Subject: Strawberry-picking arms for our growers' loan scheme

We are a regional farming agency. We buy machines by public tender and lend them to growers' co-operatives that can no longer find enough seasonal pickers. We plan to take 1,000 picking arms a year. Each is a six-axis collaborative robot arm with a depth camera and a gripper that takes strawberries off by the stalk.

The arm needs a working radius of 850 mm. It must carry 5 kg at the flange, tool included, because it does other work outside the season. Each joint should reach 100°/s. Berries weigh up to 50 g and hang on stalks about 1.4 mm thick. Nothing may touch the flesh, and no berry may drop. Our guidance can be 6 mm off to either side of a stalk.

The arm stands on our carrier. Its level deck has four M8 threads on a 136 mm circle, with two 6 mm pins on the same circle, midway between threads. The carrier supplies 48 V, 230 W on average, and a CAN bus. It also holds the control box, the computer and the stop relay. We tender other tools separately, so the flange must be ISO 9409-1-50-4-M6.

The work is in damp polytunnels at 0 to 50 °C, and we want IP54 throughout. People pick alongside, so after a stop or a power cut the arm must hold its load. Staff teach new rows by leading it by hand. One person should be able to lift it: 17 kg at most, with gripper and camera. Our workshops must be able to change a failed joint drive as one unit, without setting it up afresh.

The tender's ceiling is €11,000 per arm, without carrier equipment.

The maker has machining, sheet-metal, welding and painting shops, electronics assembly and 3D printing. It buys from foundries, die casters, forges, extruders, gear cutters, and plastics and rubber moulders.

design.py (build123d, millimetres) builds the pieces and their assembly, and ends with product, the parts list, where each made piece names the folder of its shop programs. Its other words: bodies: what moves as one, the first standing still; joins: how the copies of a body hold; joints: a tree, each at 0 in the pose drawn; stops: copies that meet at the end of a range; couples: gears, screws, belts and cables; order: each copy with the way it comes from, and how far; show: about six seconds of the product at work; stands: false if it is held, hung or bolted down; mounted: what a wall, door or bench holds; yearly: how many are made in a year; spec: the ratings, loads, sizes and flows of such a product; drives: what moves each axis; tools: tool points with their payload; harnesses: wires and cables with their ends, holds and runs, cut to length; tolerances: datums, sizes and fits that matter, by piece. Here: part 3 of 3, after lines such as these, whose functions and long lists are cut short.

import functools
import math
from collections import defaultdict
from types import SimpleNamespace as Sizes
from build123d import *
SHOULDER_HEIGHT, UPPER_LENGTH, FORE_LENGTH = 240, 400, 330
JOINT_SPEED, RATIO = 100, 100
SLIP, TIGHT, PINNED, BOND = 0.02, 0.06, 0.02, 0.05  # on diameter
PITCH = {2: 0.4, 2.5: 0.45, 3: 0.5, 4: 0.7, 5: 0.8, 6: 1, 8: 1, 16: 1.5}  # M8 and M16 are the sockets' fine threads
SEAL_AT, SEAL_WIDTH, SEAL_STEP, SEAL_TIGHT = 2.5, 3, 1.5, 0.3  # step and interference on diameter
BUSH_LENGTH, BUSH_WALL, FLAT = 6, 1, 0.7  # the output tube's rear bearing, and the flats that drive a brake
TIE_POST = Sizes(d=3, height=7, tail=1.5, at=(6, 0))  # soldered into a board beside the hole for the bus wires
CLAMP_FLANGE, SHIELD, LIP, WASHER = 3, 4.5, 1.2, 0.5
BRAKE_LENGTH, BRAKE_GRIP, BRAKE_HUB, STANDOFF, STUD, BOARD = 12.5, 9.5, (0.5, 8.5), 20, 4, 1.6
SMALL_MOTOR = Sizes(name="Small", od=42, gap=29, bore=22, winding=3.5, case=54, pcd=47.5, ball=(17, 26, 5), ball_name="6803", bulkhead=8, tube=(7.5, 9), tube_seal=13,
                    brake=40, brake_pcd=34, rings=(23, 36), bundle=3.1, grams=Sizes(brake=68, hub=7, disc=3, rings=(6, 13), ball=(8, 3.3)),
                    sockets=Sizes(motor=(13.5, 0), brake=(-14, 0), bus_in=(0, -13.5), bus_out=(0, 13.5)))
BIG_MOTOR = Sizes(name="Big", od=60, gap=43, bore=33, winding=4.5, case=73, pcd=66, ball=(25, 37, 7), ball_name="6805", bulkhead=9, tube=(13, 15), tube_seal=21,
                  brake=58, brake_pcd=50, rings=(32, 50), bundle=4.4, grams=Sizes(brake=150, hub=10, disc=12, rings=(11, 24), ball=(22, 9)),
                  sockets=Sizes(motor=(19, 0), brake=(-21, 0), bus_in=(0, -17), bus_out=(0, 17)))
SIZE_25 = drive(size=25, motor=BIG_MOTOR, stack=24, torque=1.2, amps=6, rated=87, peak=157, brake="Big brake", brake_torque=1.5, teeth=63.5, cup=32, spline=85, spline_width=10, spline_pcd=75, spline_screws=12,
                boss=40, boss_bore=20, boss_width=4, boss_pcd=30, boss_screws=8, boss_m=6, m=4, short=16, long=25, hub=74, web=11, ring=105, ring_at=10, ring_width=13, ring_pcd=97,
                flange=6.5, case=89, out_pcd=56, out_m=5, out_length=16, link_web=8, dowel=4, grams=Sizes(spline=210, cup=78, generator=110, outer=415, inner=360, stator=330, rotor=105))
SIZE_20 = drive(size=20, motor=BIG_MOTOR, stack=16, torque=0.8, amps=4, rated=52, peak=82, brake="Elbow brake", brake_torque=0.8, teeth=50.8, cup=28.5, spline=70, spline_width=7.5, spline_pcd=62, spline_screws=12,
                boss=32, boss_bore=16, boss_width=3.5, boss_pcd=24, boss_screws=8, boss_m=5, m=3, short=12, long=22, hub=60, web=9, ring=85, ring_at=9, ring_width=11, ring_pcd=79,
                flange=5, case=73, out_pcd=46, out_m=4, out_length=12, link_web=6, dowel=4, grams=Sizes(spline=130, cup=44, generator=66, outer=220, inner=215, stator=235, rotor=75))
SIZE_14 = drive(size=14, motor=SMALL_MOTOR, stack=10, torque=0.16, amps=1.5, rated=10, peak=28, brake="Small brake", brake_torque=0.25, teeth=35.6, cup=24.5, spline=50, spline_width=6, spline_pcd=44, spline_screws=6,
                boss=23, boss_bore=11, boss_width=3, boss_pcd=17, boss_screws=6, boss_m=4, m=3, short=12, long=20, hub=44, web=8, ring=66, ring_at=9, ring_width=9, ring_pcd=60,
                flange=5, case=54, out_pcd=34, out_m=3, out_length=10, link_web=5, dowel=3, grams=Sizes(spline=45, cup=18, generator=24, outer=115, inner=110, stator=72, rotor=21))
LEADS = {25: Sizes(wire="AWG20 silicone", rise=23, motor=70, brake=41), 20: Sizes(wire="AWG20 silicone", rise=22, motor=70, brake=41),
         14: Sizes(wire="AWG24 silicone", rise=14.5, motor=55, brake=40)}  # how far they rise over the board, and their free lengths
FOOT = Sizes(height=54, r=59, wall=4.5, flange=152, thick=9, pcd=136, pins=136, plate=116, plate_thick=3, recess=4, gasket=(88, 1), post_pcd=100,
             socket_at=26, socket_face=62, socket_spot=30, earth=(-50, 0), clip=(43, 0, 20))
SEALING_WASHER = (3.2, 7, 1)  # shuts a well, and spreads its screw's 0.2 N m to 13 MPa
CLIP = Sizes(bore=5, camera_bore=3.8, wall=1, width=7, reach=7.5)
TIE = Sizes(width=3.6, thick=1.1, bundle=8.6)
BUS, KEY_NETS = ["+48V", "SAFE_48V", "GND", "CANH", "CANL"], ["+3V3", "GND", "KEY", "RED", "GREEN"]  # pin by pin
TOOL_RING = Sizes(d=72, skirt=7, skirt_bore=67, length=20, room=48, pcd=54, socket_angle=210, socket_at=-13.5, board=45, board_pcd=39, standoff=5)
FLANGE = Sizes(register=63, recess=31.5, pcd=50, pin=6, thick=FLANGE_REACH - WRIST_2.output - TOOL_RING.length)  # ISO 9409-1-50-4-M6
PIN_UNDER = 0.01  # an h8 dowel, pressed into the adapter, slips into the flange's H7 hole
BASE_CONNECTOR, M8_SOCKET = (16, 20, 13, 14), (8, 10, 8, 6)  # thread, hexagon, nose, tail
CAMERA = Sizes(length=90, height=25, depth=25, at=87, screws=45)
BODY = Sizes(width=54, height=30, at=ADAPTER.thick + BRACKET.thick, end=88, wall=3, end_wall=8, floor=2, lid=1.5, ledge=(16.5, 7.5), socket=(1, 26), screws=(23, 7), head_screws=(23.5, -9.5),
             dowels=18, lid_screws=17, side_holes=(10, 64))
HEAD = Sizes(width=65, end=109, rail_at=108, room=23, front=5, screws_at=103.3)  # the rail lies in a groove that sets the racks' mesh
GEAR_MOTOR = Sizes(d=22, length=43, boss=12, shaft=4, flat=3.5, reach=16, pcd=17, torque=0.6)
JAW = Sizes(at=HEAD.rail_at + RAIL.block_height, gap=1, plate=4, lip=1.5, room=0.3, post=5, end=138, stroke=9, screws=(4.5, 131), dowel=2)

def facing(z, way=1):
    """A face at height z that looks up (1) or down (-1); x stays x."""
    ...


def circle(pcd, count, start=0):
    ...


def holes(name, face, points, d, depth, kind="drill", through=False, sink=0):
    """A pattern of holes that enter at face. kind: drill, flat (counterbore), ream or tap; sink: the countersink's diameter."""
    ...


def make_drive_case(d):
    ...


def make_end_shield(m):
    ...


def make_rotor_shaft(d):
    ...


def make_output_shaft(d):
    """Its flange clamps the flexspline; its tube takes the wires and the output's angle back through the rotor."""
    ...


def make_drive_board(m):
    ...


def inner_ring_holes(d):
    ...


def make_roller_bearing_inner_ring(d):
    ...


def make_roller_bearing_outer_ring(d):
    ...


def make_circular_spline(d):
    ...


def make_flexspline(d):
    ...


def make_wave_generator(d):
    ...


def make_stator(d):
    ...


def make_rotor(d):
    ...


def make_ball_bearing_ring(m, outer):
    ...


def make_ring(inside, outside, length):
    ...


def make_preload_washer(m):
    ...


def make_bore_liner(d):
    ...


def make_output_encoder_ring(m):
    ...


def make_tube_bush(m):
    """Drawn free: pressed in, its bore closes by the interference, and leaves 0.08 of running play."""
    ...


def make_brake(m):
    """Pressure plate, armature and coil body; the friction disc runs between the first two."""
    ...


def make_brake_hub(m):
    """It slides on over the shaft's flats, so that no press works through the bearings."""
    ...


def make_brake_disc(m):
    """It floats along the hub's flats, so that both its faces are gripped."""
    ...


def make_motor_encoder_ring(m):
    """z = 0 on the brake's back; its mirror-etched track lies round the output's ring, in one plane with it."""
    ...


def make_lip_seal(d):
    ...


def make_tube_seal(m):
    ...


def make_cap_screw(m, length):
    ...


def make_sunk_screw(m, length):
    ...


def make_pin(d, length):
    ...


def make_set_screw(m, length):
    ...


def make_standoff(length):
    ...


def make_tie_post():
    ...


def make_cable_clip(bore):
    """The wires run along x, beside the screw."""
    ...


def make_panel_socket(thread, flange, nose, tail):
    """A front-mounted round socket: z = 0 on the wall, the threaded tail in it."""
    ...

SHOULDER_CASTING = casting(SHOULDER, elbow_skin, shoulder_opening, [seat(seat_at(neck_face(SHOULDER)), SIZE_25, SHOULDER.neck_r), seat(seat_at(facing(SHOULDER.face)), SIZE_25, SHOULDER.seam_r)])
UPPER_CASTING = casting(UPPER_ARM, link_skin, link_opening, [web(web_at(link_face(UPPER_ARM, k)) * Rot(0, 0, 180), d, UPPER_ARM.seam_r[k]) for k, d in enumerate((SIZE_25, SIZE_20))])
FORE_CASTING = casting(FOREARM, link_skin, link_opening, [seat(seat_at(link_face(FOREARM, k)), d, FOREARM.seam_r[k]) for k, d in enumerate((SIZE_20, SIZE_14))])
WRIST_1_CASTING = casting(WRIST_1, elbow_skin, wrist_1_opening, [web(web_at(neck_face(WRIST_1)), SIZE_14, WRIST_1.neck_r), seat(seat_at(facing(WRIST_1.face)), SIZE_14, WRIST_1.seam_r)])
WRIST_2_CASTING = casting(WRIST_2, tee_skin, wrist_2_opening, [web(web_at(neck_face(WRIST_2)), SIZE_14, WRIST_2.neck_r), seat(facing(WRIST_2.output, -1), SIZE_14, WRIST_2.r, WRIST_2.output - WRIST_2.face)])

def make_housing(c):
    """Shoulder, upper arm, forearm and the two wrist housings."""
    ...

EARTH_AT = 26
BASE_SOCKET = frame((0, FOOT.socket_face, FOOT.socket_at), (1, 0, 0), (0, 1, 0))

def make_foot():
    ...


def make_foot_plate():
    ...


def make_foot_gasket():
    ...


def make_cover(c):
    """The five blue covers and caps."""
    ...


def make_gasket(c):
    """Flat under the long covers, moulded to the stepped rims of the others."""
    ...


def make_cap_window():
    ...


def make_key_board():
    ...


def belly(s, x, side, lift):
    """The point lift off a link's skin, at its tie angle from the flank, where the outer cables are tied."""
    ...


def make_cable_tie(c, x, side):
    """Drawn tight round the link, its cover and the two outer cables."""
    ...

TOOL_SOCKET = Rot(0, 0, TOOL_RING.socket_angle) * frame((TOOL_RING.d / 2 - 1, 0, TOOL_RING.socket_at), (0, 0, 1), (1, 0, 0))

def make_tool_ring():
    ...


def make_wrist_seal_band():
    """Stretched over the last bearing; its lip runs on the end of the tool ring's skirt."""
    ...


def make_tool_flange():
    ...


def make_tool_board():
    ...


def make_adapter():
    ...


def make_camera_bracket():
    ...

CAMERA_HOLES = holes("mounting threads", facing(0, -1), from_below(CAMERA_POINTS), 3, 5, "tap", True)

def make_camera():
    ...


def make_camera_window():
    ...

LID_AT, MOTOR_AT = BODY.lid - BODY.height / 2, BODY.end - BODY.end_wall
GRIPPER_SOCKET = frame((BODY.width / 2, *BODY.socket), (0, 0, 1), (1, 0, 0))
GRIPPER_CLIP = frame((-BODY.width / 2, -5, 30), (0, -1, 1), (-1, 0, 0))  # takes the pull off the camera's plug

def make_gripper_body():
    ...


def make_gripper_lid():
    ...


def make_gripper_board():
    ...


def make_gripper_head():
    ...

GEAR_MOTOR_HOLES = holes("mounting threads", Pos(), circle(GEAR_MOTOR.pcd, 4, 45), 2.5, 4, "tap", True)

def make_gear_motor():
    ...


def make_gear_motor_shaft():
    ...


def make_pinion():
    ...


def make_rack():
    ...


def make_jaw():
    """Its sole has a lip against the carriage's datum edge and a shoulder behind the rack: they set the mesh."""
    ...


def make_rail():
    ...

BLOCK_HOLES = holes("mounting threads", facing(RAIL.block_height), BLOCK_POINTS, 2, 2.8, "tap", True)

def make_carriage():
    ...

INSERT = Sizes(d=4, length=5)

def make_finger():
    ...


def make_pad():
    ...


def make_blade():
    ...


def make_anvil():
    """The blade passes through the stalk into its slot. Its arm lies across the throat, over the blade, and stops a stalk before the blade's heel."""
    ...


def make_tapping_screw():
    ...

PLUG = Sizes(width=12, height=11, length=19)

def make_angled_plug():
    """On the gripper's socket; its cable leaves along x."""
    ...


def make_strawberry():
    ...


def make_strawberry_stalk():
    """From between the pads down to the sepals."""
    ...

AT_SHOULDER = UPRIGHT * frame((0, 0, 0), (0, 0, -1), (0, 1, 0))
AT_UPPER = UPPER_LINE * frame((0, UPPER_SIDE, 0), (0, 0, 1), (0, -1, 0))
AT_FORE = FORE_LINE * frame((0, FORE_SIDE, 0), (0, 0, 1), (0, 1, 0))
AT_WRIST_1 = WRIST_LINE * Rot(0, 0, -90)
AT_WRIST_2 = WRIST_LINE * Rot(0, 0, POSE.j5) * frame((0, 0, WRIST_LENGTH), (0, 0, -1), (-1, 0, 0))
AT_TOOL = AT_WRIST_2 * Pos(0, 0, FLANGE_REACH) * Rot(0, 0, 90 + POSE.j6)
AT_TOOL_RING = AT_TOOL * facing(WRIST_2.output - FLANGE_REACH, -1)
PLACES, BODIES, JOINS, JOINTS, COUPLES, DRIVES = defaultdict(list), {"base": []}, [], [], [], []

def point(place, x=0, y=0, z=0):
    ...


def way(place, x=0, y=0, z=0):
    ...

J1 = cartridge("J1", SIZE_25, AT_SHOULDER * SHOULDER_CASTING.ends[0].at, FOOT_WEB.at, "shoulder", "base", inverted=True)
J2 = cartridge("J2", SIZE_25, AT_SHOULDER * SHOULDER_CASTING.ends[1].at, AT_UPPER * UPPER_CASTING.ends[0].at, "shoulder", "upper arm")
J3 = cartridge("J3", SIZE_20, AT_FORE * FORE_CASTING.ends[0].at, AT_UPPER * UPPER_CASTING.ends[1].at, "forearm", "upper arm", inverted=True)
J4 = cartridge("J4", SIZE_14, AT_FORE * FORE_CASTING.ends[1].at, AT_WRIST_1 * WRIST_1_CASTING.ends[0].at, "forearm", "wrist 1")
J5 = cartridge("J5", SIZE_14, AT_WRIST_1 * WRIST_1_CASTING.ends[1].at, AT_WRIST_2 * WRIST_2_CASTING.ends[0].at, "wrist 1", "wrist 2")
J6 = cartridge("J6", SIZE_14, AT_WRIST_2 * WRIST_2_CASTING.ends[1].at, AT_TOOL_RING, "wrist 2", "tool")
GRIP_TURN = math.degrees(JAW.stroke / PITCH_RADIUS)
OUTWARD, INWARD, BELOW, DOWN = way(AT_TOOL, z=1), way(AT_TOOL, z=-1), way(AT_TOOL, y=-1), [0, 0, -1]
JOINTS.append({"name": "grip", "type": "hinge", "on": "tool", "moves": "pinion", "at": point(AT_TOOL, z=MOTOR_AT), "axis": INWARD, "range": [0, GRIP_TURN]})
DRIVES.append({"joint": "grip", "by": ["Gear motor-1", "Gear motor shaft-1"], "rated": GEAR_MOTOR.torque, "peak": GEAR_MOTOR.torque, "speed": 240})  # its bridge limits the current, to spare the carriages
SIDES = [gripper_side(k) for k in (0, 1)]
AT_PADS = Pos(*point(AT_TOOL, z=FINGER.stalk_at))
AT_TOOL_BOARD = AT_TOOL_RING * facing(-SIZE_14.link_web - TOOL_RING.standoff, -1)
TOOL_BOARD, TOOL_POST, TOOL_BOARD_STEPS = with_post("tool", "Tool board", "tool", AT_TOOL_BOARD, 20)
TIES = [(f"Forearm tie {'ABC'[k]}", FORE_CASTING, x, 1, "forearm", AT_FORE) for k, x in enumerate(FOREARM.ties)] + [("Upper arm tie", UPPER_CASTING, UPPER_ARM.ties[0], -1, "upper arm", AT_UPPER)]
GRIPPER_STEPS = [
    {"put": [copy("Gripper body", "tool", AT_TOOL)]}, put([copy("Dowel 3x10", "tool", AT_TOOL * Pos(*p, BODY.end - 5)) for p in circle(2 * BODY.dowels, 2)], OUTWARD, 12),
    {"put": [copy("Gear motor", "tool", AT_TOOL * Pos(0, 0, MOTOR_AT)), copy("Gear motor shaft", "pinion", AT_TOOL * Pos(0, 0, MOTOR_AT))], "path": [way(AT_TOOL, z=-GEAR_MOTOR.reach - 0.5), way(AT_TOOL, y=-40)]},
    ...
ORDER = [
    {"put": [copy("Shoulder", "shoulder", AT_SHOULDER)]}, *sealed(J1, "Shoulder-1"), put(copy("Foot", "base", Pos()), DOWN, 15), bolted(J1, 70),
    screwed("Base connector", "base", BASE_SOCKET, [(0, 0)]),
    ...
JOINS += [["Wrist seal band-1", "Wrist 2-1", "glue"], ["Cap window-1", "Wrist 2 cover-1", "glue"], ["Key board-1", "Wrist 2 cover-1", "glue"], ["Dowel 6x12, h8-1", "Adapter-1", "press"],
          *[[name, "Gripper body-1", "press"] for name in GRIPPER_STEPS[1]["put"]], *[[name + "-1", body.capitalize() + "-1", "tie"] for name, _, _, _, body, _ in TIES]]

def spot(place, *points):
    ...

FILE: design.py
def leads(j):
    """The motor's and the brake's own leads, past the board's edge to their sockets."""
    d, m, top = j.d, j.d.motor, j.d.board_at + BOARD
    size, out = LEADS[d.size], []
    for name, unit, ref, side, z, socket, rise, length, wires in (
            ("motor", j.stator, "J3", 1, d.stack_at + d.stack + m.winding, m.sockets.motor, size.rise, size.motor, [(net, f"{size.wire} {colour}", d.amps) for net, colour in zip("UVW", ("yellow", "green", "blue"))]),
            ("brake", j.brake, "J4", -1, d.brake_at + 8, m.sockets.brake, 14, size.brake, [("SAFE_48V", "AWG26 silicone orange", 0.15), ("BRAKE", "AWG26 silicone grey", 0.15)])):
        x = side * m.pcd / 2
        out.append({"name": f"{j.name} {name}", "after": j.last, "wires": [[net, f"unit.{k}", f"board.{k}", wire, amps] for k, (net, wire, amps) in enumerate(wires, 1)],
                    "ends": {"unit": {"on": unit, "by": "lead", "at": point(j.fixed, x, 0, z), "out": j.rear, "row": way(j.fixed, y=side), "pitch": 2.1}, "board": {"board": j.board, "ref": ref}},
                    "runs": [["unit", length, *spot(j.fixed, (x, 0, top), ((x + socket[0]) / 2, 0, top + rise)), "board"]]})
    return out


def through(j):
    """The way from a board's tie post down the hollow shaft to the output's face."""
    return spot(j.fixed, (0, 0, j.d.board_at - 8), (0, 0, j.d.board_at / 2), (0, 0, 0))


def arch(j, socket):
    """The way between a bus socket and the tie post."""
    return point(j.fixed, TIE_POST.at[0] / 4, getattr(j.d.motor.sockets, socket)[1] / 2, j.d.board_at + BOARD + LEADS[j.d.size].rise + 1)


def tied_to(post, board, bundle, height=TIE_POST.height - 2):
    """On a board's tie post, so that no twist reaches a plug."""
    return {"tie": post, "at": point(board, TIE_POST.at[0] - (TIE_POST.d + bundle) / 2 - 0.1, 0, BOARD + height), "along": way(board, z=1)}


def on_post(j):
    return {j.name + " post": tied_to(j.post, j.fixed * Pos(0, 0, j.d.board_at), j.d.motor.bundle)}


def on_standoff(j):
    """On the standoff beside the socket where the bus comes in."""
    m = j.d.motor
    return {j.name + " standoff": {"tie": j.standoffs[2], "at": point(j.fixed, 0, -(m.pcd + m.bundle) / 2 - 2.6, j.d.board_at - 4), "along": j.rear}}


def over(j, socket, x, y):
    """Where wires that leave a bus socket toward (x, y) have made their bend."""
    return point(j.fixed, x, getattr(j.d.motor.sockets, socket)[1] + y, j.d.board_at + BOARD + LEADS[j.d.size].rise)


def held_by(name, place, bore=CLIP.bore):
    return {"by": name, "at": point(place, 0, CLIP.reach, bore / 2 + CLIP.wall), "along": way(place, x=1)}


def clips(body):
    return {f"clip {k}": held_by(f"Cable clip-{k}", place) for k, place in enumerate(PLACES["Cable clip"], 1) if f"Cable clip-{k}" in BODIES[body]}


def along(holds, length):
    return [item for name in holds for item in (length, name)][1:]


def plug(board, ref):
    """A big board's two bus sockets are joined pin for pin. A wrist's board has a fuse between them, so they differ: JST XH in, JST EH out."""
    return {"board": board, "ref": ref, "fitted_in_place": True, "keyed": "the wires of each plug are tied beside its own socket, and marked IN or OUT"}


def bus(name, after, start, end, run, gauges, amps, holds={}):
    """One section of the daisy chain. gauges: of power, stop and CAN wires; amps: of the bridges and of the stop's rail. The tool takes the stop's rail alone."""
    (power, stop, signal), (bridges, safe) = gauges, amps
    cores = [core for core in zip(BUS, (power, stop, power, signal, signal), ("red", "orange", "black", "white", "blue"), (bridges, safe, round(bridges + safe, 1), 0.05, 0.05)) if core[-1]]
    # The fine-stranded wires lie loose, so that each takes a joint's twist by itself. CANH and CANL are a twisted pair, whose lay isn't drawn
    return {"name": name, "after": after, "ends": {"in": start, "out": end}, "holds": holds, "runs": [["in", *run, "out"]],
            "wires": [[net + ">48V_IN" * (net == "+48V" and end["board"].startswith("Small")), f"in.{BUS.index(net) + 1}", f"out.{k}", f"AWG{size} flex {colour}", load]
                      for k, (net, size, colour, load) in enumerate(cores, 1)]}


def tail(socket, place, sizes, count, by):
    """The solder cups or the leads behind a round socket."""
    thread, *_, length = sizes
    return {"on": socket, "by": by, "at": point(place, z=-length), "out": way(place, z=-1), "pins": {str(k): point(place, *p, -length) for k, p in enumerate(circle(thread / 2, count), 1)}}


def fine_wires(name, after, start, end, run, nets, amps=0.5):
    colours = "white brown green yellow grey pink blue red".split()
    return {"name": name, "after": after, "ends": {"in": start, "out": end}, "runs": [["in", *run, "out"]],
            "wires": [[net, f"in.{k}", f"out.{k}", "AWG28 PTFE " + colour, amps] for k, (net, colour) in enumerate(zip(nets.split(), colours), 1)]}


BASE_CLIPS, UPPER_CLIPS, FORE_CLIPS = clips("base"), clips("upper arm"), clips("forearm")
ARM_GAUGES, WRIST_GAUGES = (20, 22, 22), (24, 26, 26)
BASE_BUS = bus("Base bus", "Cable clip-1", tail("Base connector-1", BASE_SOCKET, BASE_CONNECTOR, len(BUS) + 1, "solder"), plug(J1.board, "J1"),
               [65, [18, 26, 21], *BASE_CLIPS, 205, [26, -21, 17], [8, -16, 20], [0, -2, 36], *through(J1)[::-1], "J1 post", 38, arch(J1, "bus_in")], ARM_GAUGES, (3.4, 1.4), BASE_CLIPS | on_post(J1))
BASE_BUS["ends"]["earth"] = {"on": "Foot-1", "by": "ring M4", "at": [*FOOT.earth, EARTH_AT], "out": [1, 0, 0], "row": DOWN}
BASE_BUS["runs"].append(["in", 75, [-8, 16, EARTH_AT - 3], "earth"])
BASE_BUS["wires"].append(["PE", f"in.{len(BUS) + 1}", "earth.1", "AWG20 silicone green-yellow"])
TIE_HOLDS = {name: {"by": name + "-1", "at": point(at, *belly(c.s, x, side, TIE.bundle / 2)), "along": way(at, x=1)} for name, c, x, side, _, at in TIES}
WRIST_LOOP = [[-325, 178, 596], [-304, 148, 590], [-277, 115, 598], [-256, 88, 612], [-244, 68, 638], [-226, 50, 673], [-195, 50, 692],
              [-150, 100, 700], [-120, 190, 720], [-65, 200, 720], [-70, 120, 695], [-125, 65, 680], [-150, 25, 668]]  # a bight behind the forearm holds the wrist's slack
HARNESSES = [
    *[harness for j in (J1, J2, J3, J4, J5, J6) for harness in leads(j)], BASE_BUS,
    bus("Shoulder bus", "Lip seal 25-2", plug(J1.board, "J2"), plug(J2.board, "J1"),
        [126, over(J1, "bus_out", 12, 0), *spot(AT_SHOULDER, (46, 0, -42), (25, 10, -56)), over(J2, "bus_in", 8, 10), over(J2, "bus_in", 1, 6)], ARM_GAUGES, (2.4, 1.2)),
    bus("Upper arm bus", "Cable clip-2", plug(J2.board, "J2"), plug(J3.board, "J1"),
        [40, arch(J2, "bus_out"), "J2 post", 264, *through(J2), *spot(AT_UPPER, (5, 0, 22), (45, -5, -8)), *along(UPPER_CLIPS, 72),
         241, *spot(AT_UPPER, (UPPER_LENGTH - 45, -5, -8), (UPPER_LENGTH - 5, 0, 22)), *through(J3)[::-1], "J3 post", 37, arch(J3, "bus_in")], ARM_GAUGES, (1.4, 1), UPPER_CLIPS | on_post(J2) | on_post(J3)),
    bus("Forearm bus", f"Cable clip-{len(UPPER_CLIPS) + 2}", plug(J3.board, "J2"), plug(J4.board, "J1"),
        [116, over(J3, "bus_out", 0, -7), over(J3, "bus_out", 7, -12), *along(FORE_CLIPS, 76), 105, point(AT_FORE, FORE_LENGTH - 25, -12, -2)], (22, 22, 22), (0.9, 0.9), FORE_CLIPS),
    bus("Wrist 1 bus", "Lip seal 14-2", plug(J4.board, "J2"), plug(J5.board, "J1"),
        [27, arch(J4, "bus_out"), "J4 post", 160, *through(J4), *spot(AT_WRIST_1, (35, 4, 2), (25, 18, 6), (9, 28, 5)), "J5 standoff", 45, *spot(AT_WRIST_1, (7, 24, -20), (11, 16, -26)), over(J5, "bus_in", 5, 1)],
        WRIST_GAUGES, (0.6, 0.7), on_post(J4) | on_standoff(J5)),
    bus("Wrist 2 bus", "Wrist seal band-1", plug(J5.board, "J2"), plug(J6.board, "J1"),
        [27, arch(J5, "bus_out"), "J5 post", 165, *through(J5), *spot(AT_WRIST_2, (37, 3, 0), (25, 18, -2), (9, 28, -7)), "J6 standoff", 36, over(J6, "bus_in", -3, -8)],
        WRIST_GAUGES, (0.3, 0.6), on_post(J5) | on_standoff(J6)),
    bus("Tool bus", "Tool socket-1", plug(J6.board, "J2"), plug(TOOL_BOARD, "J1"), [27, arch(J6, "bus_out"), "J6 post", 110, *through(J6), "tool post", 19, point(AT_TOOL_BOARD, -2, -1, 9)],
        (26, 26, 26), (0, 0.4), on_post(J6) | {"tool post": tied_to(TOOL_POST, AT_TOOL_BOARD, 2.4, TIE_POST.height / 2)}),
    fine_wires("Key", "Wrist seal band-1", {"board": J6.board, "ref": "J5"}, {"board": "Key board-1", "ref": "J1"}, [85, *spot(AT_WRIST_2, (-4, -20, -48), (14, -10, -52), (14, 4, -53))], " ".join(KEY_NETS), 0.05),
    fine_wires("Tool port", "Tool socket-1", tail("Tool socket-1", AT_TOOL_RING * TOOL_SOCKET, M8_SOCKET, 8, "lead"), {"board": TOOL_BOARD, "ref": "J2", "fitted_in_place": True},
               [36, point(AT_TOOL_BOARD, -10, 11, 6.5)], "RS485_A RS485_B IN_2 IN_1 TOOL_24V OUT_2 OUT_1 GND"),
    fine_wires("Gripper port", "Gripper socket-1", tail("Gripper socket-1", AT_TOOL * GRIPPER_SOCKET, M8_SOCKET, 4, "lead"), {"board": "Gripper board-1", "ref": "J1", "fitted_in_place": True},
               [30, point(AT_TOOL, 11, -7, 26)], "SAFE_24V RS485_A GND RS485_B"),
    fine_wires("Gripper motor", "Gripper socket-1", {"on": "Gear motor-1", "by": "lead", "at": point(AT_TOOL, -4, -3, MOTOR_AT - GEAR_MOTOR.length), "out": INWARD, "row": way(AT_TOOL, x=-1), "pitch": 1.2},
               {"board": "Gripper board-1", "ref": "J2"}, [33, point(AT_TOOL, -11, -2, MOTOR_AT - GEAR_MOTOR.length - 10)], "MOTOR_A MOTOR_B +3V3 GND COUNT_A COUNT_B"),
    # The outer cables can snag and kink when J5 nears a full turn, or two wrist axes make most of a turn together: the picking program must keep out of those poses.
    {"name": "Outer cables", "after": "Gripper plug-1",
     "ends": {"gripper": {"on": "Gripper socket-1", "drawn": "Gripper plug-1", "by": "M8 4", "at": point(AT_TOOL * GRIPPER_SOCKET, PLUG.length, 0, 2.5 + PLUG.height / 2), "out": way(AT_TOOL, x=1), "exit": OUTWARD},
              "camera": {"on": "Depth camera-1", "by": "USB-C", "at": point(AT_TOOL, -CAMERA.length / 2, CAMERA.at, BODY.at + 10), "out": way(AT_TOOL, x=-1), "row": OUTWARD},
              "supply": {"by": "open", "at": [-100, -20, 5], "out": [0, 0, 1]}, "computer": {"by": "open", "at": [-20, -100, 5], "out": [0, 0, 1]}},  # through the carrier's deck to control box and computer
     "holds": {**TIE_HOLDS, "relief": held_by("Camera cable clip-1", AT_TOOL * GRIPPER_CLIP, CLIP.camera_bore)},
     "runs": [{"via": ["gripper", 965, [-372, 222, 673], [-364, 220, 642], [-346, 203, 614], *WRIST_LOOP, "Forearm tie C"], "cover": "white ties"},  # the ties are drawn round one cable of the two
              ["camera", 150, *spot(AT_TOOL, (-92, 70, 18), (-70, 42, 18)), "relief", 1020, [-312, 250, 655], [-330, 212, 618], *[[x, y, z + 5] for x, y, z in WRIST_LOOP], "Forearm tie C"],
              ["Forearm tie C", 27, "Forearm tie B", 57, "Forearm tie A", 410, [50, 14, 662], [130, 45, 672], [180, 80, 648], [188, 115, 612], "Upper arm tie"],
              ["Upper arm tie", 1030, [149, 136, 480], [124, 110, 414], [100, 88, 355], [62, 68, 317], [-11, 50, 308], [-57, 35, 276], [-70, 25, 235],
               [-72, 25, 170], [-90, 60, 95], [-150, 105, 55], [-215, 70, 55], [-195, 0, 85], [-125, -20, 75], "supply"],  # slack for J1 on the deck
              ["Upper arm tie", 970, [153, 136, 480], [129, 108, 414], [116, 60, 358], [107, 0, 300], [104, -45, 271], [23, -76, 244], [-34, -78, 211],
               [-80, -85, 150], [-125, -120, 90], [-85, -165, 70], [-30, -125, 65], "computer"]],
     "cables": [{"kind": "4x0.25 robot cable", "d": 5, "from": "supply", "to": "gripper",
                 "cores": [[net, str(k), str(k), colour, 0.5] for k, (net, colour) in enumerate((("SAFE_24V", "brown"), ("RS485_A", "white"), ("GND", "blue"), ("RS485_B", "black")), 1)]},
                {"kind": "black USB robot cable", "d": 3.6, "from": "computer", "to": "camera", "amps": 0.7}]}]


# ================================================================ the list of pieces
WHITE, BLUE, CAST, BAR = "white paint", "#7096cf paint", "aluminium A356", "aluminium 6061-T6"  # the castings go out for T6 before machining, which no step lists


def made(name, material, finish):
    return {name: {"folder": name.lower().replace(" ", "_"), "material": material, "finish": finish}}


def bought(name, what, material, finish, grams, *patterns, **more):
    threads = [{"male": False, "d": h.d, "pitch": PITCH[h.d], "from": point(p), "to": point(p, z=-h.depth)} for h in patterns if h.kind == "tap" for p in h.places]
    threads += [{"male": True, "d": d, "pitch": PITCH[d], "from": [0, 0, z0], "to": [0, 0, z1]} for d, z0, z1 in more.pop("studs", [])]
    return {name: {"bought": what, "material": material, "finish": finish, "grams": grams, **({"threads": threads} if threads else {}), **more}}

def drive_pieces(d):
    m, g = d.motor, d.grams
    reducer = f"strain wave reducer, high-torque cup component set {d.size}, {RATIO} to 1, {d.rated} N m, hollow wave generator"
    motor = f"frameless torque motor {m.od} x {d.stack}, bore {m.bore}, {d.torque} N m, 48 V, {d.amps} A"
    brake = f"spring-applied brake {d.brake_torque} N m, 48 V 0.15 A, holds open at 24 V, bore {m.ball[0] - 1} with two flats, {m.brake} x {BRAKE_LENGTH}"
    bearing = f"bolted crossed roller bearing {d.boss_bore} x {d.ring} x {d.ring_end} for a size {d.size} cup"
    return {**made(f"Drive case {d.size}", BAR, "aluminium"), **made(f"Rotor shaft {d.size}", "aluminium 7075-T6", "aluminium"), **made(f"Output shaft {d.size}", "steel C45", "blackened steel"),
            **bought(f"Motor stator {d.size}", motor, "laminated silicon steel, copper", "copper", g.stator), **bought(f"Motor rotor {d.size}", motor, "steel ring with neodymium magnets", "nickel", g.rotor),
            **bought(f"Circular spline {d.size}", reducer, "ductile iron", "grey steel", g.spline), **bought(f"Flexspline {d.size}", reducer, "alloy steel", "bright steel", g.cup),
            **bought(f"Wave generator {d.size}", reducer, "bearing steel", "bright steel", g.generator),
            **bought(f"Output bearing outer ring {d.size}", bearing, "bearing steel", "ground steel", g.outer),
            **bought(f"Output bearing inner ring {d.size}", bearing, "bearing steel", "ground steel", g.inner, *inner_ring_holes(d)),
            **bought(f"Lip seal {d.size}", f"rotary shaft seal {d.hub} x {d.ring + SEAL_STEP} x {SEAL_WIDTH}, NBR over a steel case", "rubber NBR", "black rubber", d.size / 2),
            **bought(d.brake, brake, "mild steel S235", "zinc steel", m.grams.brake), **bought(d.brake + " hub", brake, "steel", "bright steel", m.grams.hub),
            **bought(d.brake + " disc", brake, "disc with linings", "black linings", m.grams.disc),
            **bought(f"Bore liner {d.size}", f"PTFE sleeve {m.tube[0] - 1} x {m.tube[0]} x {d.rings_at + 5:g}", "PTFE", "white plastic", d.size / 6)}


def motor_pieces(m):
    tube, g = m.tube[1], m.grams
    ball = "deep groove ball bearing {} C3, sealed, {} x {} x {}".format(m.ball_name, *m.ball)  # the press fit and the warm aluminium journal take up the extra clearance
    return {**made(m.name + " end shield", BAR, "aluminium"), **made(m.name + " drive board", "FR4", "green"),
            **bought(m.name + " ball bearing outer ring", ball, "bearing steel", "ground steel", g.ball[0]), **bought(m.name + " ball bearing inner ring", ball, "bearing steel", "ground steel", g.ball[1]),
            **bought(m.name + " preload washer", f"wave spring washer for bearing {m.ball_name}, 1.5 free", "spring steel", "blackened steel", m.ball[1] / 100),
            **bought(m.name + " tube seal", f"sealing ring G {tube} x {m.tube_seal} x {SEAL_WIDTH}, NBR over a steel case", "rubber NBR", "black rubber", tube / 20),
            **bought(m.name + " tube bush", f"self-lubricating polymer sleeve bearing {tube} x {tube + 2 * BUSH_WALL} x {BUSH_LENGTH}", "acetal (POM)", "#d8c98a plastic", tube / 35),
            **bought(m.name + " motor encoder ring", f"reflective optical absolute encoder ring {m.rings[1]}, bore {m.ball[0] - 1}", "stainless steel", "bright steel", g.rings[1]),
            **bought(m.name + " output encoder ring", f"reflective optical absolute encoder ring {m.rings[0]}, bore {tube}", "stainless steel", "bright steel", g.rings[0])}


def shaft_fits(d):
    """The seat for the wave generator's H7 bore, and the two journals."""
    bore = d.motor.ball[0]
    return {"features": [{"at": [(bore - 1 + TIGHT) / 2, 0, d.spline_at + 3], "size": "js6"}] + [{"at": [bore / 2, 0, z + 2], "size": "js6"} for z in (d.front_ball, d.rear_ball)]}


def flange_fits():
    """Register, recess and pin hole of ISO 9409-1."""
    return {"features": [{"at": [FLANGE.register / 2, 0, -5], "size": "h8"}, {"at": [FLANGE.recess / 2, 0, -3], "size": "H7"}, {"at": [0, FLANGE.pcd / 2, -3], "size": "H7"}]}


def link_pieces(name):
    return {**made(name, CAST, WHITE), **made(name + " cover", "ABS", BLUE), **made(name + " gasket", "foam", "white rubber")}


def socket_piece(name, what, sizes, grams, plugged=False):
    thread, _, nose, tail = sizes
    return bought(name, what, "nickel-plated brass", "nickel", grams, studs=[(thread, 0, -tail)] + [(thread, nose, 2.5)] * plugged)


GRIP_MOTOR = f"planetary gear motor {GEAR_MOTOR.d} mm, 24 V 0.25 A, 40 rpm, {GEAR_MOTOR.torque} N m, suppressed brushes, encoder"
GUIDE, DEPTH_CAMERA = f"profile rail and carriage miniature 7, standard, {HEAD.width} long, 0.98 kN", "stereo depth camera 90 x 25 x 25, USB-C, 5 V 0.7 A"
SCREW_FINISHES = {"Screw": {"finish": "blackened steel"}, "Stainless screw": {"finish": "stainless steel"}}
STANDARDS = {"Screw": "ISO4762", "Stainless screw": "ISO4762", "Sunk screw": "ISO10642", "Set screw": "ISO4026", "Dowel": "ISO2338"}
PIECES = {
    **made("Foot", CAST, WHITE), **made("Foot plate", "aluminium 5052-H32", "aluminium"), **made("Foot gasket", "silicone", "light grey rubber"), **made("Key board", "FR4", "green"),
    **link_pieces("Shoulder"), **link_pieces("Upper arm"), **link_pieces("Forearm"), **link_pieces("Wrist 1"), **link_pieces("Wrist 2"), **made("Cap window", "acrylic", "#a9c6e2 plastic"),
    **drive_pieces(SIZE_25), **drive_pieces(SIZE_20), **drive_pieces(SIZE_14), **motor_pieces(BIG_MOTOR), **motor_pieces(SMALL_MOTOR),
    **made("Tool ring", BAR, "aluminium"), **made("Tool flange", BAR, "aluminium"), **made("Tool board", "FR4", "green"), **made("Adapter", BAR, "aluminium"),
    **made("Camera bracket", "aluminium 5052-H32", WHITE), **made("Gripper body", BAR, "aluminium"), **made("Gripper lid", "aluminium 5052-H32", "#8a8ca0 paint"),
    **made("Gripper board", "FR4", "green"), **made("Gripper head", BAR, "#6d6f88 anodised aluminium"), **made("Pinion", "stainless steel 303", "stainless steel"), **made("Rack", "brass C360", "brass"),
    **made("Jaw", BAR, "black anodised aluminium"), **made("Finger", "PA12", "white plastic"), **made("Finger pad", "foam", "black rubber"),
    **made("Blade", "stainless steel 420", "stainless steel"), **made("Anvil", "PA12", "white plastic"),
    **bought("Wrist seal band", f"axial lip seal {SIZE_14.ring - 1.5} x {TOOL_RING.d} x 5.7, NBR", "rubber NBR", "#2e2a48 rubber", 4),
    **bought("Depth camera", DEPTH_CAMERA, "aluminium", "aluminium", 68, CAMERA_HOLES), **bought("Camera window", DEPTH_CAMERA, "glass", "black plastic", 4),
    **bought("Gear motor", GRIP_MOTOR, "steel", "steel", 75, GEAR_MOTOR_HOLES), **bought("Gear motor shaft", GRIP_MOTOR, "steel", "bright steel", 2),
    **bought("Profile rail", GUIDE, "stainless steel", "ground steel", 14), **bought("Rail carriage", GUIDE, "stainless steel", "blackened steel", 10, BLOCK_HOLES),
    **socket_piece("Base connector", "circular power and signal connector M16, 6 pins, panel, with O-ring and thread lock, 60 V, 16 A", BASE_CONNECTOR, 24),
    **socket_piece("Tool socket", "circular connector M8 A, 8 pins, panel, with leads, 30 V, 1.5 A", M8_SOCKET, 6), **socket_piece("Gripper socket", "circular connector M8 A, 4 pins, panel, with leads, 30 V, 3 A", M8_SOCKET, 6, plugged=True),
    **bought("Gripper plug", "circular cable plug M8 A, 4 pins, angled, moulded", "polyurethane", "black plastic", 8, holes("coupling", facing(2.5, -1), [(0, 0)], 8, 5.5, "tap")),
    **bought("Tie post", f"solder post {TIE_POST.d} x {TIE_POST.height}, tinned brass", "brass", "nickel", 0.5),
    **bought("Sealing washer", "sealing washer {} x {} x {}, stainless steel with a bonded EPDM face".format(*SEALING_WASHER), "stainless steel", "blackened steel", 0.2),
    **bought("Cable clip", f"nylon P-clip {CLIP.bore} mm, {CLIP.width} wide, M3", "PA6", "black plastic", 0.5),
    **bought("Camera cable clip", f"nylon P-clip {CLIP.camera_bore} mm, {CLIP.width} wide, M3", "PA6", "black plastic", 0.4),
    **{name: bought(name, "cable tie 3.6 x 370, nylon, 180 N", "PA6", "white plastic", 1.3)[name] for name, *_ in TIES},
    **{name: bought(name, f"male-female hexagon standoff M2.5 x {length} + {STUD}, brass", "brass", "nickel", length / 8, holes("thread", facing(length), [(0, 0)], 2.5, min(6, length - 0.8), "tap"),
                    studs=[(2.5, 0, -STUD)])[name] for name, length in (("Long standoff", STANDOFF), ("Short standoff", TOOL_RING.standoff))},
    **bought("Strawberry", "ripe strawberry", "fruit", "#d01818 plastic", 22, prop=True), **bought("Strawberry stalk", "ripe strawberry", "fruit", "#6d8f35 plastic", 0.5, prop=True),
    "Threaded insert": {"bought": f"INSERT M3x{INSERT.length}"}, "Blade screw": {"bought": "TAPPING 2.2x6.5"}, "Earth screw": {"bought": "ISO4762 M4x8"},
    "Camera screw, nylon patch": {"bought": "ISO4762 M3x8", "finish": "stainless steel"}, "Bracket screw, nylon patch": {"bought": "ISO4762 M4x10", "finish": "stainless steel"},
    **bought("Earth washer", "serrated lock washer DIN 6798 A 4.3", "spring steel", "zinc steel", 0.2),  # drawn without its teeth
    **{name: {"bought": f"{standard} {name[len(kind) + 1:].split(',')[0]}", **SCREW_FINISHES.get(kind, {})}
       for name in PLACES for kind, standard in STANDARDS.items() if name.startswith(kind + " ")}}


def copies(name, piece):
    return [place * piece for place in PLACES[name]]


if __name__ == "__main__":
    assembly = Compound(children=[
        *copies("Foot", make_foot()),  # Foot
        *copies("Foot plate", make_foot_plate()),  # Foot plate
        *copies("Foot gasket", make_foot_gasket()),  # Foot gasket
        *copies("Shoulder", make_housing(SHOULDER_CASTING)),  # Shoulder
        *copies("Shoulder cover", make_cover(SHOULDER_CASTING)),  # Shoulder cover
        *copies("Shoulder gasket", make_gasket(SHOULDER_CASTING)),  # Shoulder gasket
        *copies("Upper arm", make_housing(UPPER_CASTING)),  # Upper arm
        *copies("Upper arm cover", make_cover(UPPER_CASTING)),  # Upper arm cover
        *copies("Upper arm gasket", make_gasket(UPPER_CASTING)),  # Upper arm gasket
        *copies("Forearm", make_housing(FORE_CASTING)),  # Forearm
        *copies("Forearm cover", make_cover(FORE_CASTING)),  # Forearm cover
        *copies("Forearm gasket", make_gasket(FORE_CASTING)),  # Forearm gasket
        *copies("Wrist 1", make_housing(WRIST_1_CASTING)),  # Wrist 1
        *copies("Wrist 1 cover", make_cover(WRIST_1_CASTING)),  # Wrist 1 cover
        *copies("Wrist 1 gasket", make_gasket(WRIST_1_CASTING)),  # Wrist 1 gasket
        *copies("Wrist 2", make_housing(WRIST_2_CASTING)),  # Wrist 2
        *copies("Wrist 2 cover", make_cover(WRIST_2_CASTING)),  # Wrist 2 cover
        *copies("Wrist 2 gasket", make_gasket(WRIST_2_CASTING)),  # Wrist 2 gasket
        *copies("Cap window", make_cap_window()),  # Cap window
        *copies("Key board", make_key_board()),  # Key board
        *copies("Drive case 25", make_drive_case(SIZE_25)),  # Drive case 25
        *copies("Rotor shaft 25", make_rotor_shaft(SIZE_25)),  # Rotor shaft 25
        *copies("Output shaft 25", make_output_shaft(SIZE_25)),  # Output shaft 25
        *copies("Motor stator 25", make_stator(SIZE_25)),  # Motor stator 25
        *copies("Motor rotor 25", make_rotor(SIZE_25)),  # Motor rotor 25
        *copies("Circular spline 25", make_circular_spline(SIZE_25)),  # Circular spline 25
        *copies("Flexspline 25", make_flexspline(SIZE_25)),  # Flexspline 25
        *copies("Wave generator 25", make_wave_generator(SIZE_25)),  # Wave generator 25
        *copies("Output bearing outer ring 25", make_roller_bearing_outer_ring(SIZE_25)),  # Output bearing outer ring 25
        *copies("Output bearing inner ring 25", make_roller_bearing_inner_ring(SIZE_25)),  # Output bearing inner ring 25
        *copies("Lip seal 25", make_lip_seal(SIZE_25)),  # Lip seal 25
        *copies("Bore liner 25", make_bore_liner(SIZE_25)),  # Bore liner 25
        *copies("Drive case 20", make_drive_case(SIZE_20)),  # Drive case 20
        *copies("Rotor shaft 20", make_rotor_shaft(SIZE_20)),  # Rotor shaft 20
        *copies("Output shaft 20", make_output_shaft(SIZE_20)),  # Output shaft 20
        *copies("Motor stator 20", make_stator(SIZE_20)),  # Motor stator 20
        *copies("Motor rotor 20", make_rotor(SIZE_20)),  # Motor rotor 20
        *copies("Circular spline 20", make_circular_spline(SIZE_20)),  # Circular spline 20
        *copies("Flexspline 20", make_flexspline(SIZE_20)),  # Flexspline 20
        *copies("Wave generator 20", make_wave_generator(SIZE_20)),  # Wave generator 20
        *copies("Output bearing outer ring 20", make_roller_bearing_outer_ring(SIZE_20)),  # Output bearing outer ring 20
        *copies("Output bearing inner ring 20", make_roller_bearing_inner_ring(SIZE_20)),  # Output bearing inner ring 20
        *copies("Lip seal 20", make_lip_seal(SIZE_20)),  # Lip seal 20
        *copies("Bore liner 20", make_bore_liner(SIZE_20)),  # Bore liner 20
        *copies("Drive case 14", make_drive_case(SIZE_14)),  # Drive case 14
        *copies("Rotor shaft 14", make_rotor_shaft(SIZE_14)),  # Rotor shaft 14
        *copies("Output shaft 14", make_output_shaft(SIZE_14)),  # Output shaft 14
        *copies("Motor stator 14", make_stator(SIZE_14)),  # Motor stator 14
        *copies("Motor rotor 14", make_rotor(SIZE_14)),  # Motor rotor 14
        *copies("Circular spline 14", make_circular_spline(SIZE_14)),  # Circular spline 14
        *copies("Flexspline 14", make_flexspline(SIZE_14)),  # Flexspline 14
        *copies("Wave generator 14", make_wave_generator(SIZE_14)),  # Wave generator 14
        *copies("Output bearing outer ring 14", make_roller_bearing_outer_ring(SIZE_14)),  # Output bearing outer ring 14
        *copies("Output bearing inner ring 14", make_roller_bearing_inner_ring(SIZE_14)),  # Output bearing inner ring 14
        *copies("Lip seal 14", make_lip_seal(SIZE_14)),  # Lip seal 14
        *copies("Bore liner 14", make_bore_liner(SIZE_14)),  # Bore liner 14
        *copies("Big end shield", make_end_shield(BIG_MOTOR)),  # Big end shield
        *copies("Big drive board", make_drive_board(BIG_MOTOR)),  # Big drive board
        *copies("Big ball bearing outer ring", make_ball_bearing_ring(BIG_MOTOR, outer=True)),  # Big ball bearing outer ring
        *copies("Big ball bearing inner ring", make_ball_bearing_ring(BIG_MOTOR, outer=False)),  # Big ball bearing inner ring
        *copies("Big preload washer", make_preload_washer(BIG_MOTOR)),  # Big preload washer
        *copies("Big brake", make_brake(BIG_MOTOR)),  # Big brake
        *copies("Big brake hub", make_brake_hub(BIG_MOTOR)),  # Big brake hub
        *copies("Big brake disc", make_brake_disc(BIG_MOTOR)),  # Big brake disc
        *copies("Elbow brake", make_brake(BIG_MOTOR)),  # Elbow brake
        *copies("Elbow brake hub", make_brake_hub(BIG_MOTOR)),  # Elbow brake hub
        *copies("Elbow brake disc", make_brake_disc(BIG_MOTOR)),  # Elbow brake disc
        *copies("Big motor encoder ring", make_motor_encoder_ring(BIG_MOTOR)),  # Big motor encoder ring
        *copies("Big output encoder ring", make_output_encoder_ring(BIG_MOTOR)),  # Big output encoder ring
        *copies("Big tube seal", make_tube_seal(BIG_MOTOR)),  # Big tube seal
        *copies("Big tube bush", make_tube_bush(BIG_MOTOR)),  # Big tube bush
        *copies("Small end shield", make_end_shield(SMALL_MOTOR)),  # Small end shield
        *copies("Small drive board", make_drive_board(SMALL_MOTOR)),  # Small drive board
        *copies("Small ball bearing outer ring", make_ball_bearing_ring(SMALL_MOTOR, outer=True)),  # Small ball bearing outer ring
        *copies("Small ball bearing inner ring", make_ball_bearing_ring(SMALL_MOTOR, outer=False)),  # Small ball bearing inner ring
        *copies("Small preload washer", make_preload_washer(SMALL_MOTOR)),  # Small preload washer
        *copies("Small brake", make_brake(SMALL_MOTOR)),  # Small brake
        *copies("Small brake hub", make_brake_hub(SMALL_MOTOR)),  # Small brake hub
        *copies("Small brake disc", make_brake_disc(SMALL_MOTOR)),  # Small brake disc
        *copies("Small motor encoder ring", make_motor_encoder_ring(SMALL_MOTOR)),  # Small motor encoder ring
        *copies("Small output encoder ring", make_output_encoder_ring(SMALL_MOTOR)),  # Small output encoder ring
        *copies("Small tube seal", make_tube_seal(SMALL_MOTOR)),  # Small tube seal
        *copies("Small tube bush", make_tube_bush(SMALL_MOTOR)),  # Small tube bush
        *copies("Tool ring", make_tool_ring()),  # Tool ring
        *copies("Tool flange", make_tool_flange()),  # Tool flange
        *copies("Tool board", make_tool_board()),  # Tool board
        *copies("Wrist seal band", make_wrist_seal_band()),  # Wrist seal band
        *copies("Adapter", make_adapter()),  # Adapter
        *copies("Camera bracket", make_camera_bracket()),  # Camera bracket
        *copies("Camera window", make_camera_window()),  # Camera window
        *copies("Gripper body", make_gripper_body()),  # Gripper body
        *copies("Gripper lid", make_gripper_lid()),  # Gripper lid
        *copies("Gripper board", make_gripper_board()),  # Gripper board
        *copies("Gripper head", make_gripper_head()),  # Gripper head
        *copies("Gear motor", make_gear_motor()),  # Gear motor
        *copies("Gear motor shaft", make_gear_motor_shaft()),  # Gear motor shaft
        *copies("Pinion", make_pinion()),  # Pinion
        *copies("Rack", make_rack()),  # Rack
        *copies("Jaw", make_jaw()),  # Jaw
        *copies("Finger", make_finger()),  # Finger
        *copies("Blade", make_blade()),  # Blade
        *copies("Anvil", make_anvil()),  # Anvil
        *copies("Strawberry", make_strawberry()),  # Strawberry
        *copies("Strawberry stalk", make_strawberry_stalk()),  # Strawberry stalk
        *copies("Cable clip", make_cable_clip(CLIP.bore)),  # Cable clip
        *copies("Camera cable clip", make_cable_clip(CLIP.camera_bore)),  # Camera cable clip
        *copies("Depth camera", make_camera()),  # Depth camera
        *copies("Profile rail", make_rail()),  # Profile rail
        *copies("Rail carriage", make_carriage()),  # Rail carriage
        *copies("Finger pad", make_pad()),  # Finger pad
        *copies("Gripper plug", make_angled_plug()),  # Gripper plug
        *copies("Base connector", make_panel_socket(*BASE_CONNECTOR)),  # Base connector
        *copies("Tool socket", make_panel_socket(*M8_SOCKET)),  # Tool socket
        *copies("Gripper socket", make_panel_socket(*M8_SOCKET)),  # Gripper socket
        *copies("Forearm tie A", make_cable_tie(*TIES[0][1:4])),  # Forearm tie A
        *copies("Forearm tie B", make_cable_tie(*TIES[1][1:4])),  # Forearm tie B
        *copies("Forearm tie C", make_cable_tie(*TIES[2][1:4])),  # Forearm tie C
        *copies("Upper arm tie", make_cable_tie(*TIES[3][1:4])),  # Upper arm tie
        *copies("Long standoff", make_standoff(STANDOFF)),  # Long standoff
        *copies("Short standoff", make_standoff(TOOL_RING.standoff)),  # Short standoff
        *copies("Tie post", make_tie_post()),  # Tie post
        *copies("Sealing washer", make_ring(*SEALING_WASHER)),  # Sealing washer
        *copies("Threaded insert", make_ring(3, INSERT.d, -INSERT.length)),  # Threaded insert
        *copies("Blade screw", make_tapping_screw()),  # Blade screw
        *copies("Earth screw", make_cap_screw(4, 8)),  # Earth screw
        *copies("Earth washer", make_ring(4.3, 8, WASHER)),  # Earth washer
        *copies("Camera screw, nylon patch", make_cap_screw(3, 8)),  # Camera screw, nylon patch
        *copies("Bracket screw, nylon patch", make_cap_screw(4, 10)),  # Bracket screw, nylon patch
        *copies("Dowel 2x10", make_pin(2, 10)),  # Dowel 2x10
        *copies("Dowel 3x10", make_pin(3, 10)),  # Dowel 3x10
        *copies("Dowel 4x10", make_pin(4, 10)),  # Dowel 4x10
        *copies("Dowel 6x12, h8", make_pin(FLANGE.pin - PIN_UNDER, 12)),  # Dowel 6x12, h8
        *copies("Screw M2.5x10, thread lock", make_cap_screw(2.5, 10)),  # Screw M2.5x10, thread lock
        *copies("Screw M2.5x14, thread lock", make_cap_screw(2.5, 14)),  # Screw M2.5x14, thread lock
        *copies("Screw M2.5x5, thread lock", make_cap_screw(2.5, 5)),  # Screw M2.5x5, thread lock
        *copies("Screw M2.5x6, thread lock", make_cap_screw(2.5, 6)),  # Screw M2.5x6, thread lock
        *copies("Screw M3x10, thread lock", make_cap_screw(3, 10)),  # Screw M3x10, thread lock
        *copies("Screw M3x12, thread lock", make_cap_screw(3, 12)),  # Screw M3x12, thread lock
        *copies("Screw M3x20, thread lock", make_cap_screw(3, 20)),  # Screw M3x20, thread lock
        *copies("Screw M3x22, thread lock", make_cap_screw(3, 22)),  # Screw M3x22, thread lock
        *copies("Screw M3x5, nylon patch", make_cap_screw(3, 5)),  # Screw M3x5, nylon patch
        *copies("Screw M3x8, nylon patch", make_cap_screw(3, 8)),  # Screw M3x8, nylon patch
        *copies("Screw M4x12, thread lock", make_cap_screw(4, 12)),  # Screw M4x12, thread lock
        *copies("Screw M4x16, thread lock", make_cap_screw(4, 16)),  # Screw M4x16, thread lock
        *copies("Screw M4x25, thread lock", make_cap_screw(4, 25)),  # Screw M4x25, thread lock
        *copies("Screw M5x12, thread lock", make_cap_screw(5, 12)),  # Screw M5x12, thread lock
        *copies("Screw M5x16, thread lock", make_cap_screw(5, 16)),  # Screw M5x16, thread lock
        *copies("Screw M6x16, thread lock", make_cap_screw(6, 16)),  # Screw M6x16, thread lock
        *copies("Stainless screw M2x6, thread lock", make_cap_screw(2, 6)),  # Stainless screw M2x6, thread lock
        *copies("Stainless screw M2x10, thread lock", make_cap_screw(2, 10)),  # Stainless screw M2x10, thread lock
        *copies("Stainless screw M2.5x6, thread lock", make_cap_screw(2.5, 6)),  # Stainless screw M2.5x6, thread lock
        *copies("Stainless screw M3x10, thread lock", make_cap_screw(3, 10)),  # Stainless screw M3x10, thread lock
        *copies("Stainless screw M3x20, thread lock", make_cap_screw(3, 20)),  # Stainless screw M3x20, thread lock
        *copies("Set screw M3x3, thread lock", make_set_screw(3, 3)),  # Set screw M3x3, thread lock
        *copies("Set screw M3x4, thread lock", make_set_screw(3, 4)),  # Set screw M3x4, thread lock
        *copies("Sunk screw M3x8, nylon patch", make_sunk_screw(3, 8)),  # Sunk screw M3x8, nylon patch
        *copies("Sunk screw M6x16, thread lock", make_sunk_screw(6, 16)),  # Sunk screw M6x16, thread lock
    ])

product = {
    "name": "Strawberry picking robot arm, six axes, with gripper and camera",
    "yearly": 1000,
    "pieces": PIECES,
    "bodies": BODIES,
    "joins": JOINS,
    "joints": JOINTS,
    "couples": COUPLES,
    "stops": [{"joint": joint, "at": at, "between": [f"Rack-{k}", "Gripper head-1"]} for k, joint in enumerate(("blade jaw", "anvil jaw"), 1) for at in (0, JAW.stroke)],
    "drives": DRIVES,
    # 5 kg at the flange, less the 0.7 kg of gripper and camera that are drawn on it. J4's rated torque leaves 3.9 kg at 50 mm out, and 3.4 kg at 100 mm.
    "tools": [{"on": "Tool flange-1", "at": point(AT_TOOL), "payload_kg": 4.3}, {"on": "Finger pad-1", "at": point(AT_PADS), "payload_kg": 0.05}],
    # Rails: +48V, 3.4 A (16 A peak) for the six bridges and SAFE_48V, 1.4 A for brakes, gate drivers, logic and tool board come from the control box at the base connector, and are looped
    # with CAN through the six drive boards; 12, 5 and 3.3 V are made on each drive board, 24 V 0.5 A and 3.3 V on the tool board. Through the two outer cables the control box gives
    # SAFE_24V, 0.5 A to the gripper, whose motor takes 0.25 A, and the computer 5 V 0.7 A to the camera.
    # The control box is no part of this design: it must hold the clamp that takes the braking energy, and the fuses: 5 A slow on +48V, 2 A on SAFE_48V, 1 A on SAFE_24V.
    # It must also pace the arm to 4.3 A on average over both 48 V rails, so that gripper and camera fit into the carrier's 230 W.
    # Where the wires thin down, each wrist's board has a 3 A fuse of its own (F1).
    # The stop button's safety relay in the control box opens all three rails, each by its own contacts: the gate drivers and the gripper go dead and the brakes close, whatever the motors feed back.
    # Each joint's motor hangs on the bridge of its own board (J3), its brake on the low-side switch (J4), and its two encoder rings are read by U6 and U7 under that board.
    # The switch gives a brake the full 48 V for 0.3 s to release it, then holds it open at half duty, with a quarter of the heat.
    # A board stores which half turn its joint is on at each crossing; the brake keeps the joint there while the arm is off.
    # The gear motor and its encoder hang on the gripper board (J2), the key board on the last wrist's (J5).
    "harnesses": HARNESSES,
    "tolerances": {f"Rotor shaft {d.size}": shaft_fits(d) for d in (SIZE_25, SIZE_20, SIZE_14)} | {"Tool flange": flange_fits()},
    "order": ORDER,
    "show": [{"move": {"grip": GRIP_TURN}, "seconds": 0.5},  # the jaws stand round the stalk
             {"move": {"grip": 0}, "seconds": 0.5},  # pinch and cut it
             {"move": {"J1": 14, "J2": 18, "J3": -18, "J4": 6, "J5": -20, "J6": 25}, "seconds": 1.2},  # draw the berry out of the leaves
             {"move": {"J1": 70, "J2": -10, "J3": -20, "J4": 36, "J5": 25, "J6": -10}, "seconds": 1.8},  # swing over the crate
             {"move": {"J1": 80, "J2": -38, "J3": -32, "J4": 70, "J5": 0, "J6": 0}, "seconds": 1.3},  # lower
             {"move": {"grip": GRIP_TURN}, "seconds": 0.6}],  # and let go
    "stands": False,
    "mounted": ["Foot-1"],
    # IP54 is the arm's alone, with the flange's four M6 holes closed by their screws; gripper and camera are unsealed
    "spec": {"grams": 14800, "volts": 48, "watts": 230, "ip": 54, "celsius": [0, 50]},  # 14 kg of arm, and an estimated 0.8 kg of tool and outer cables
}
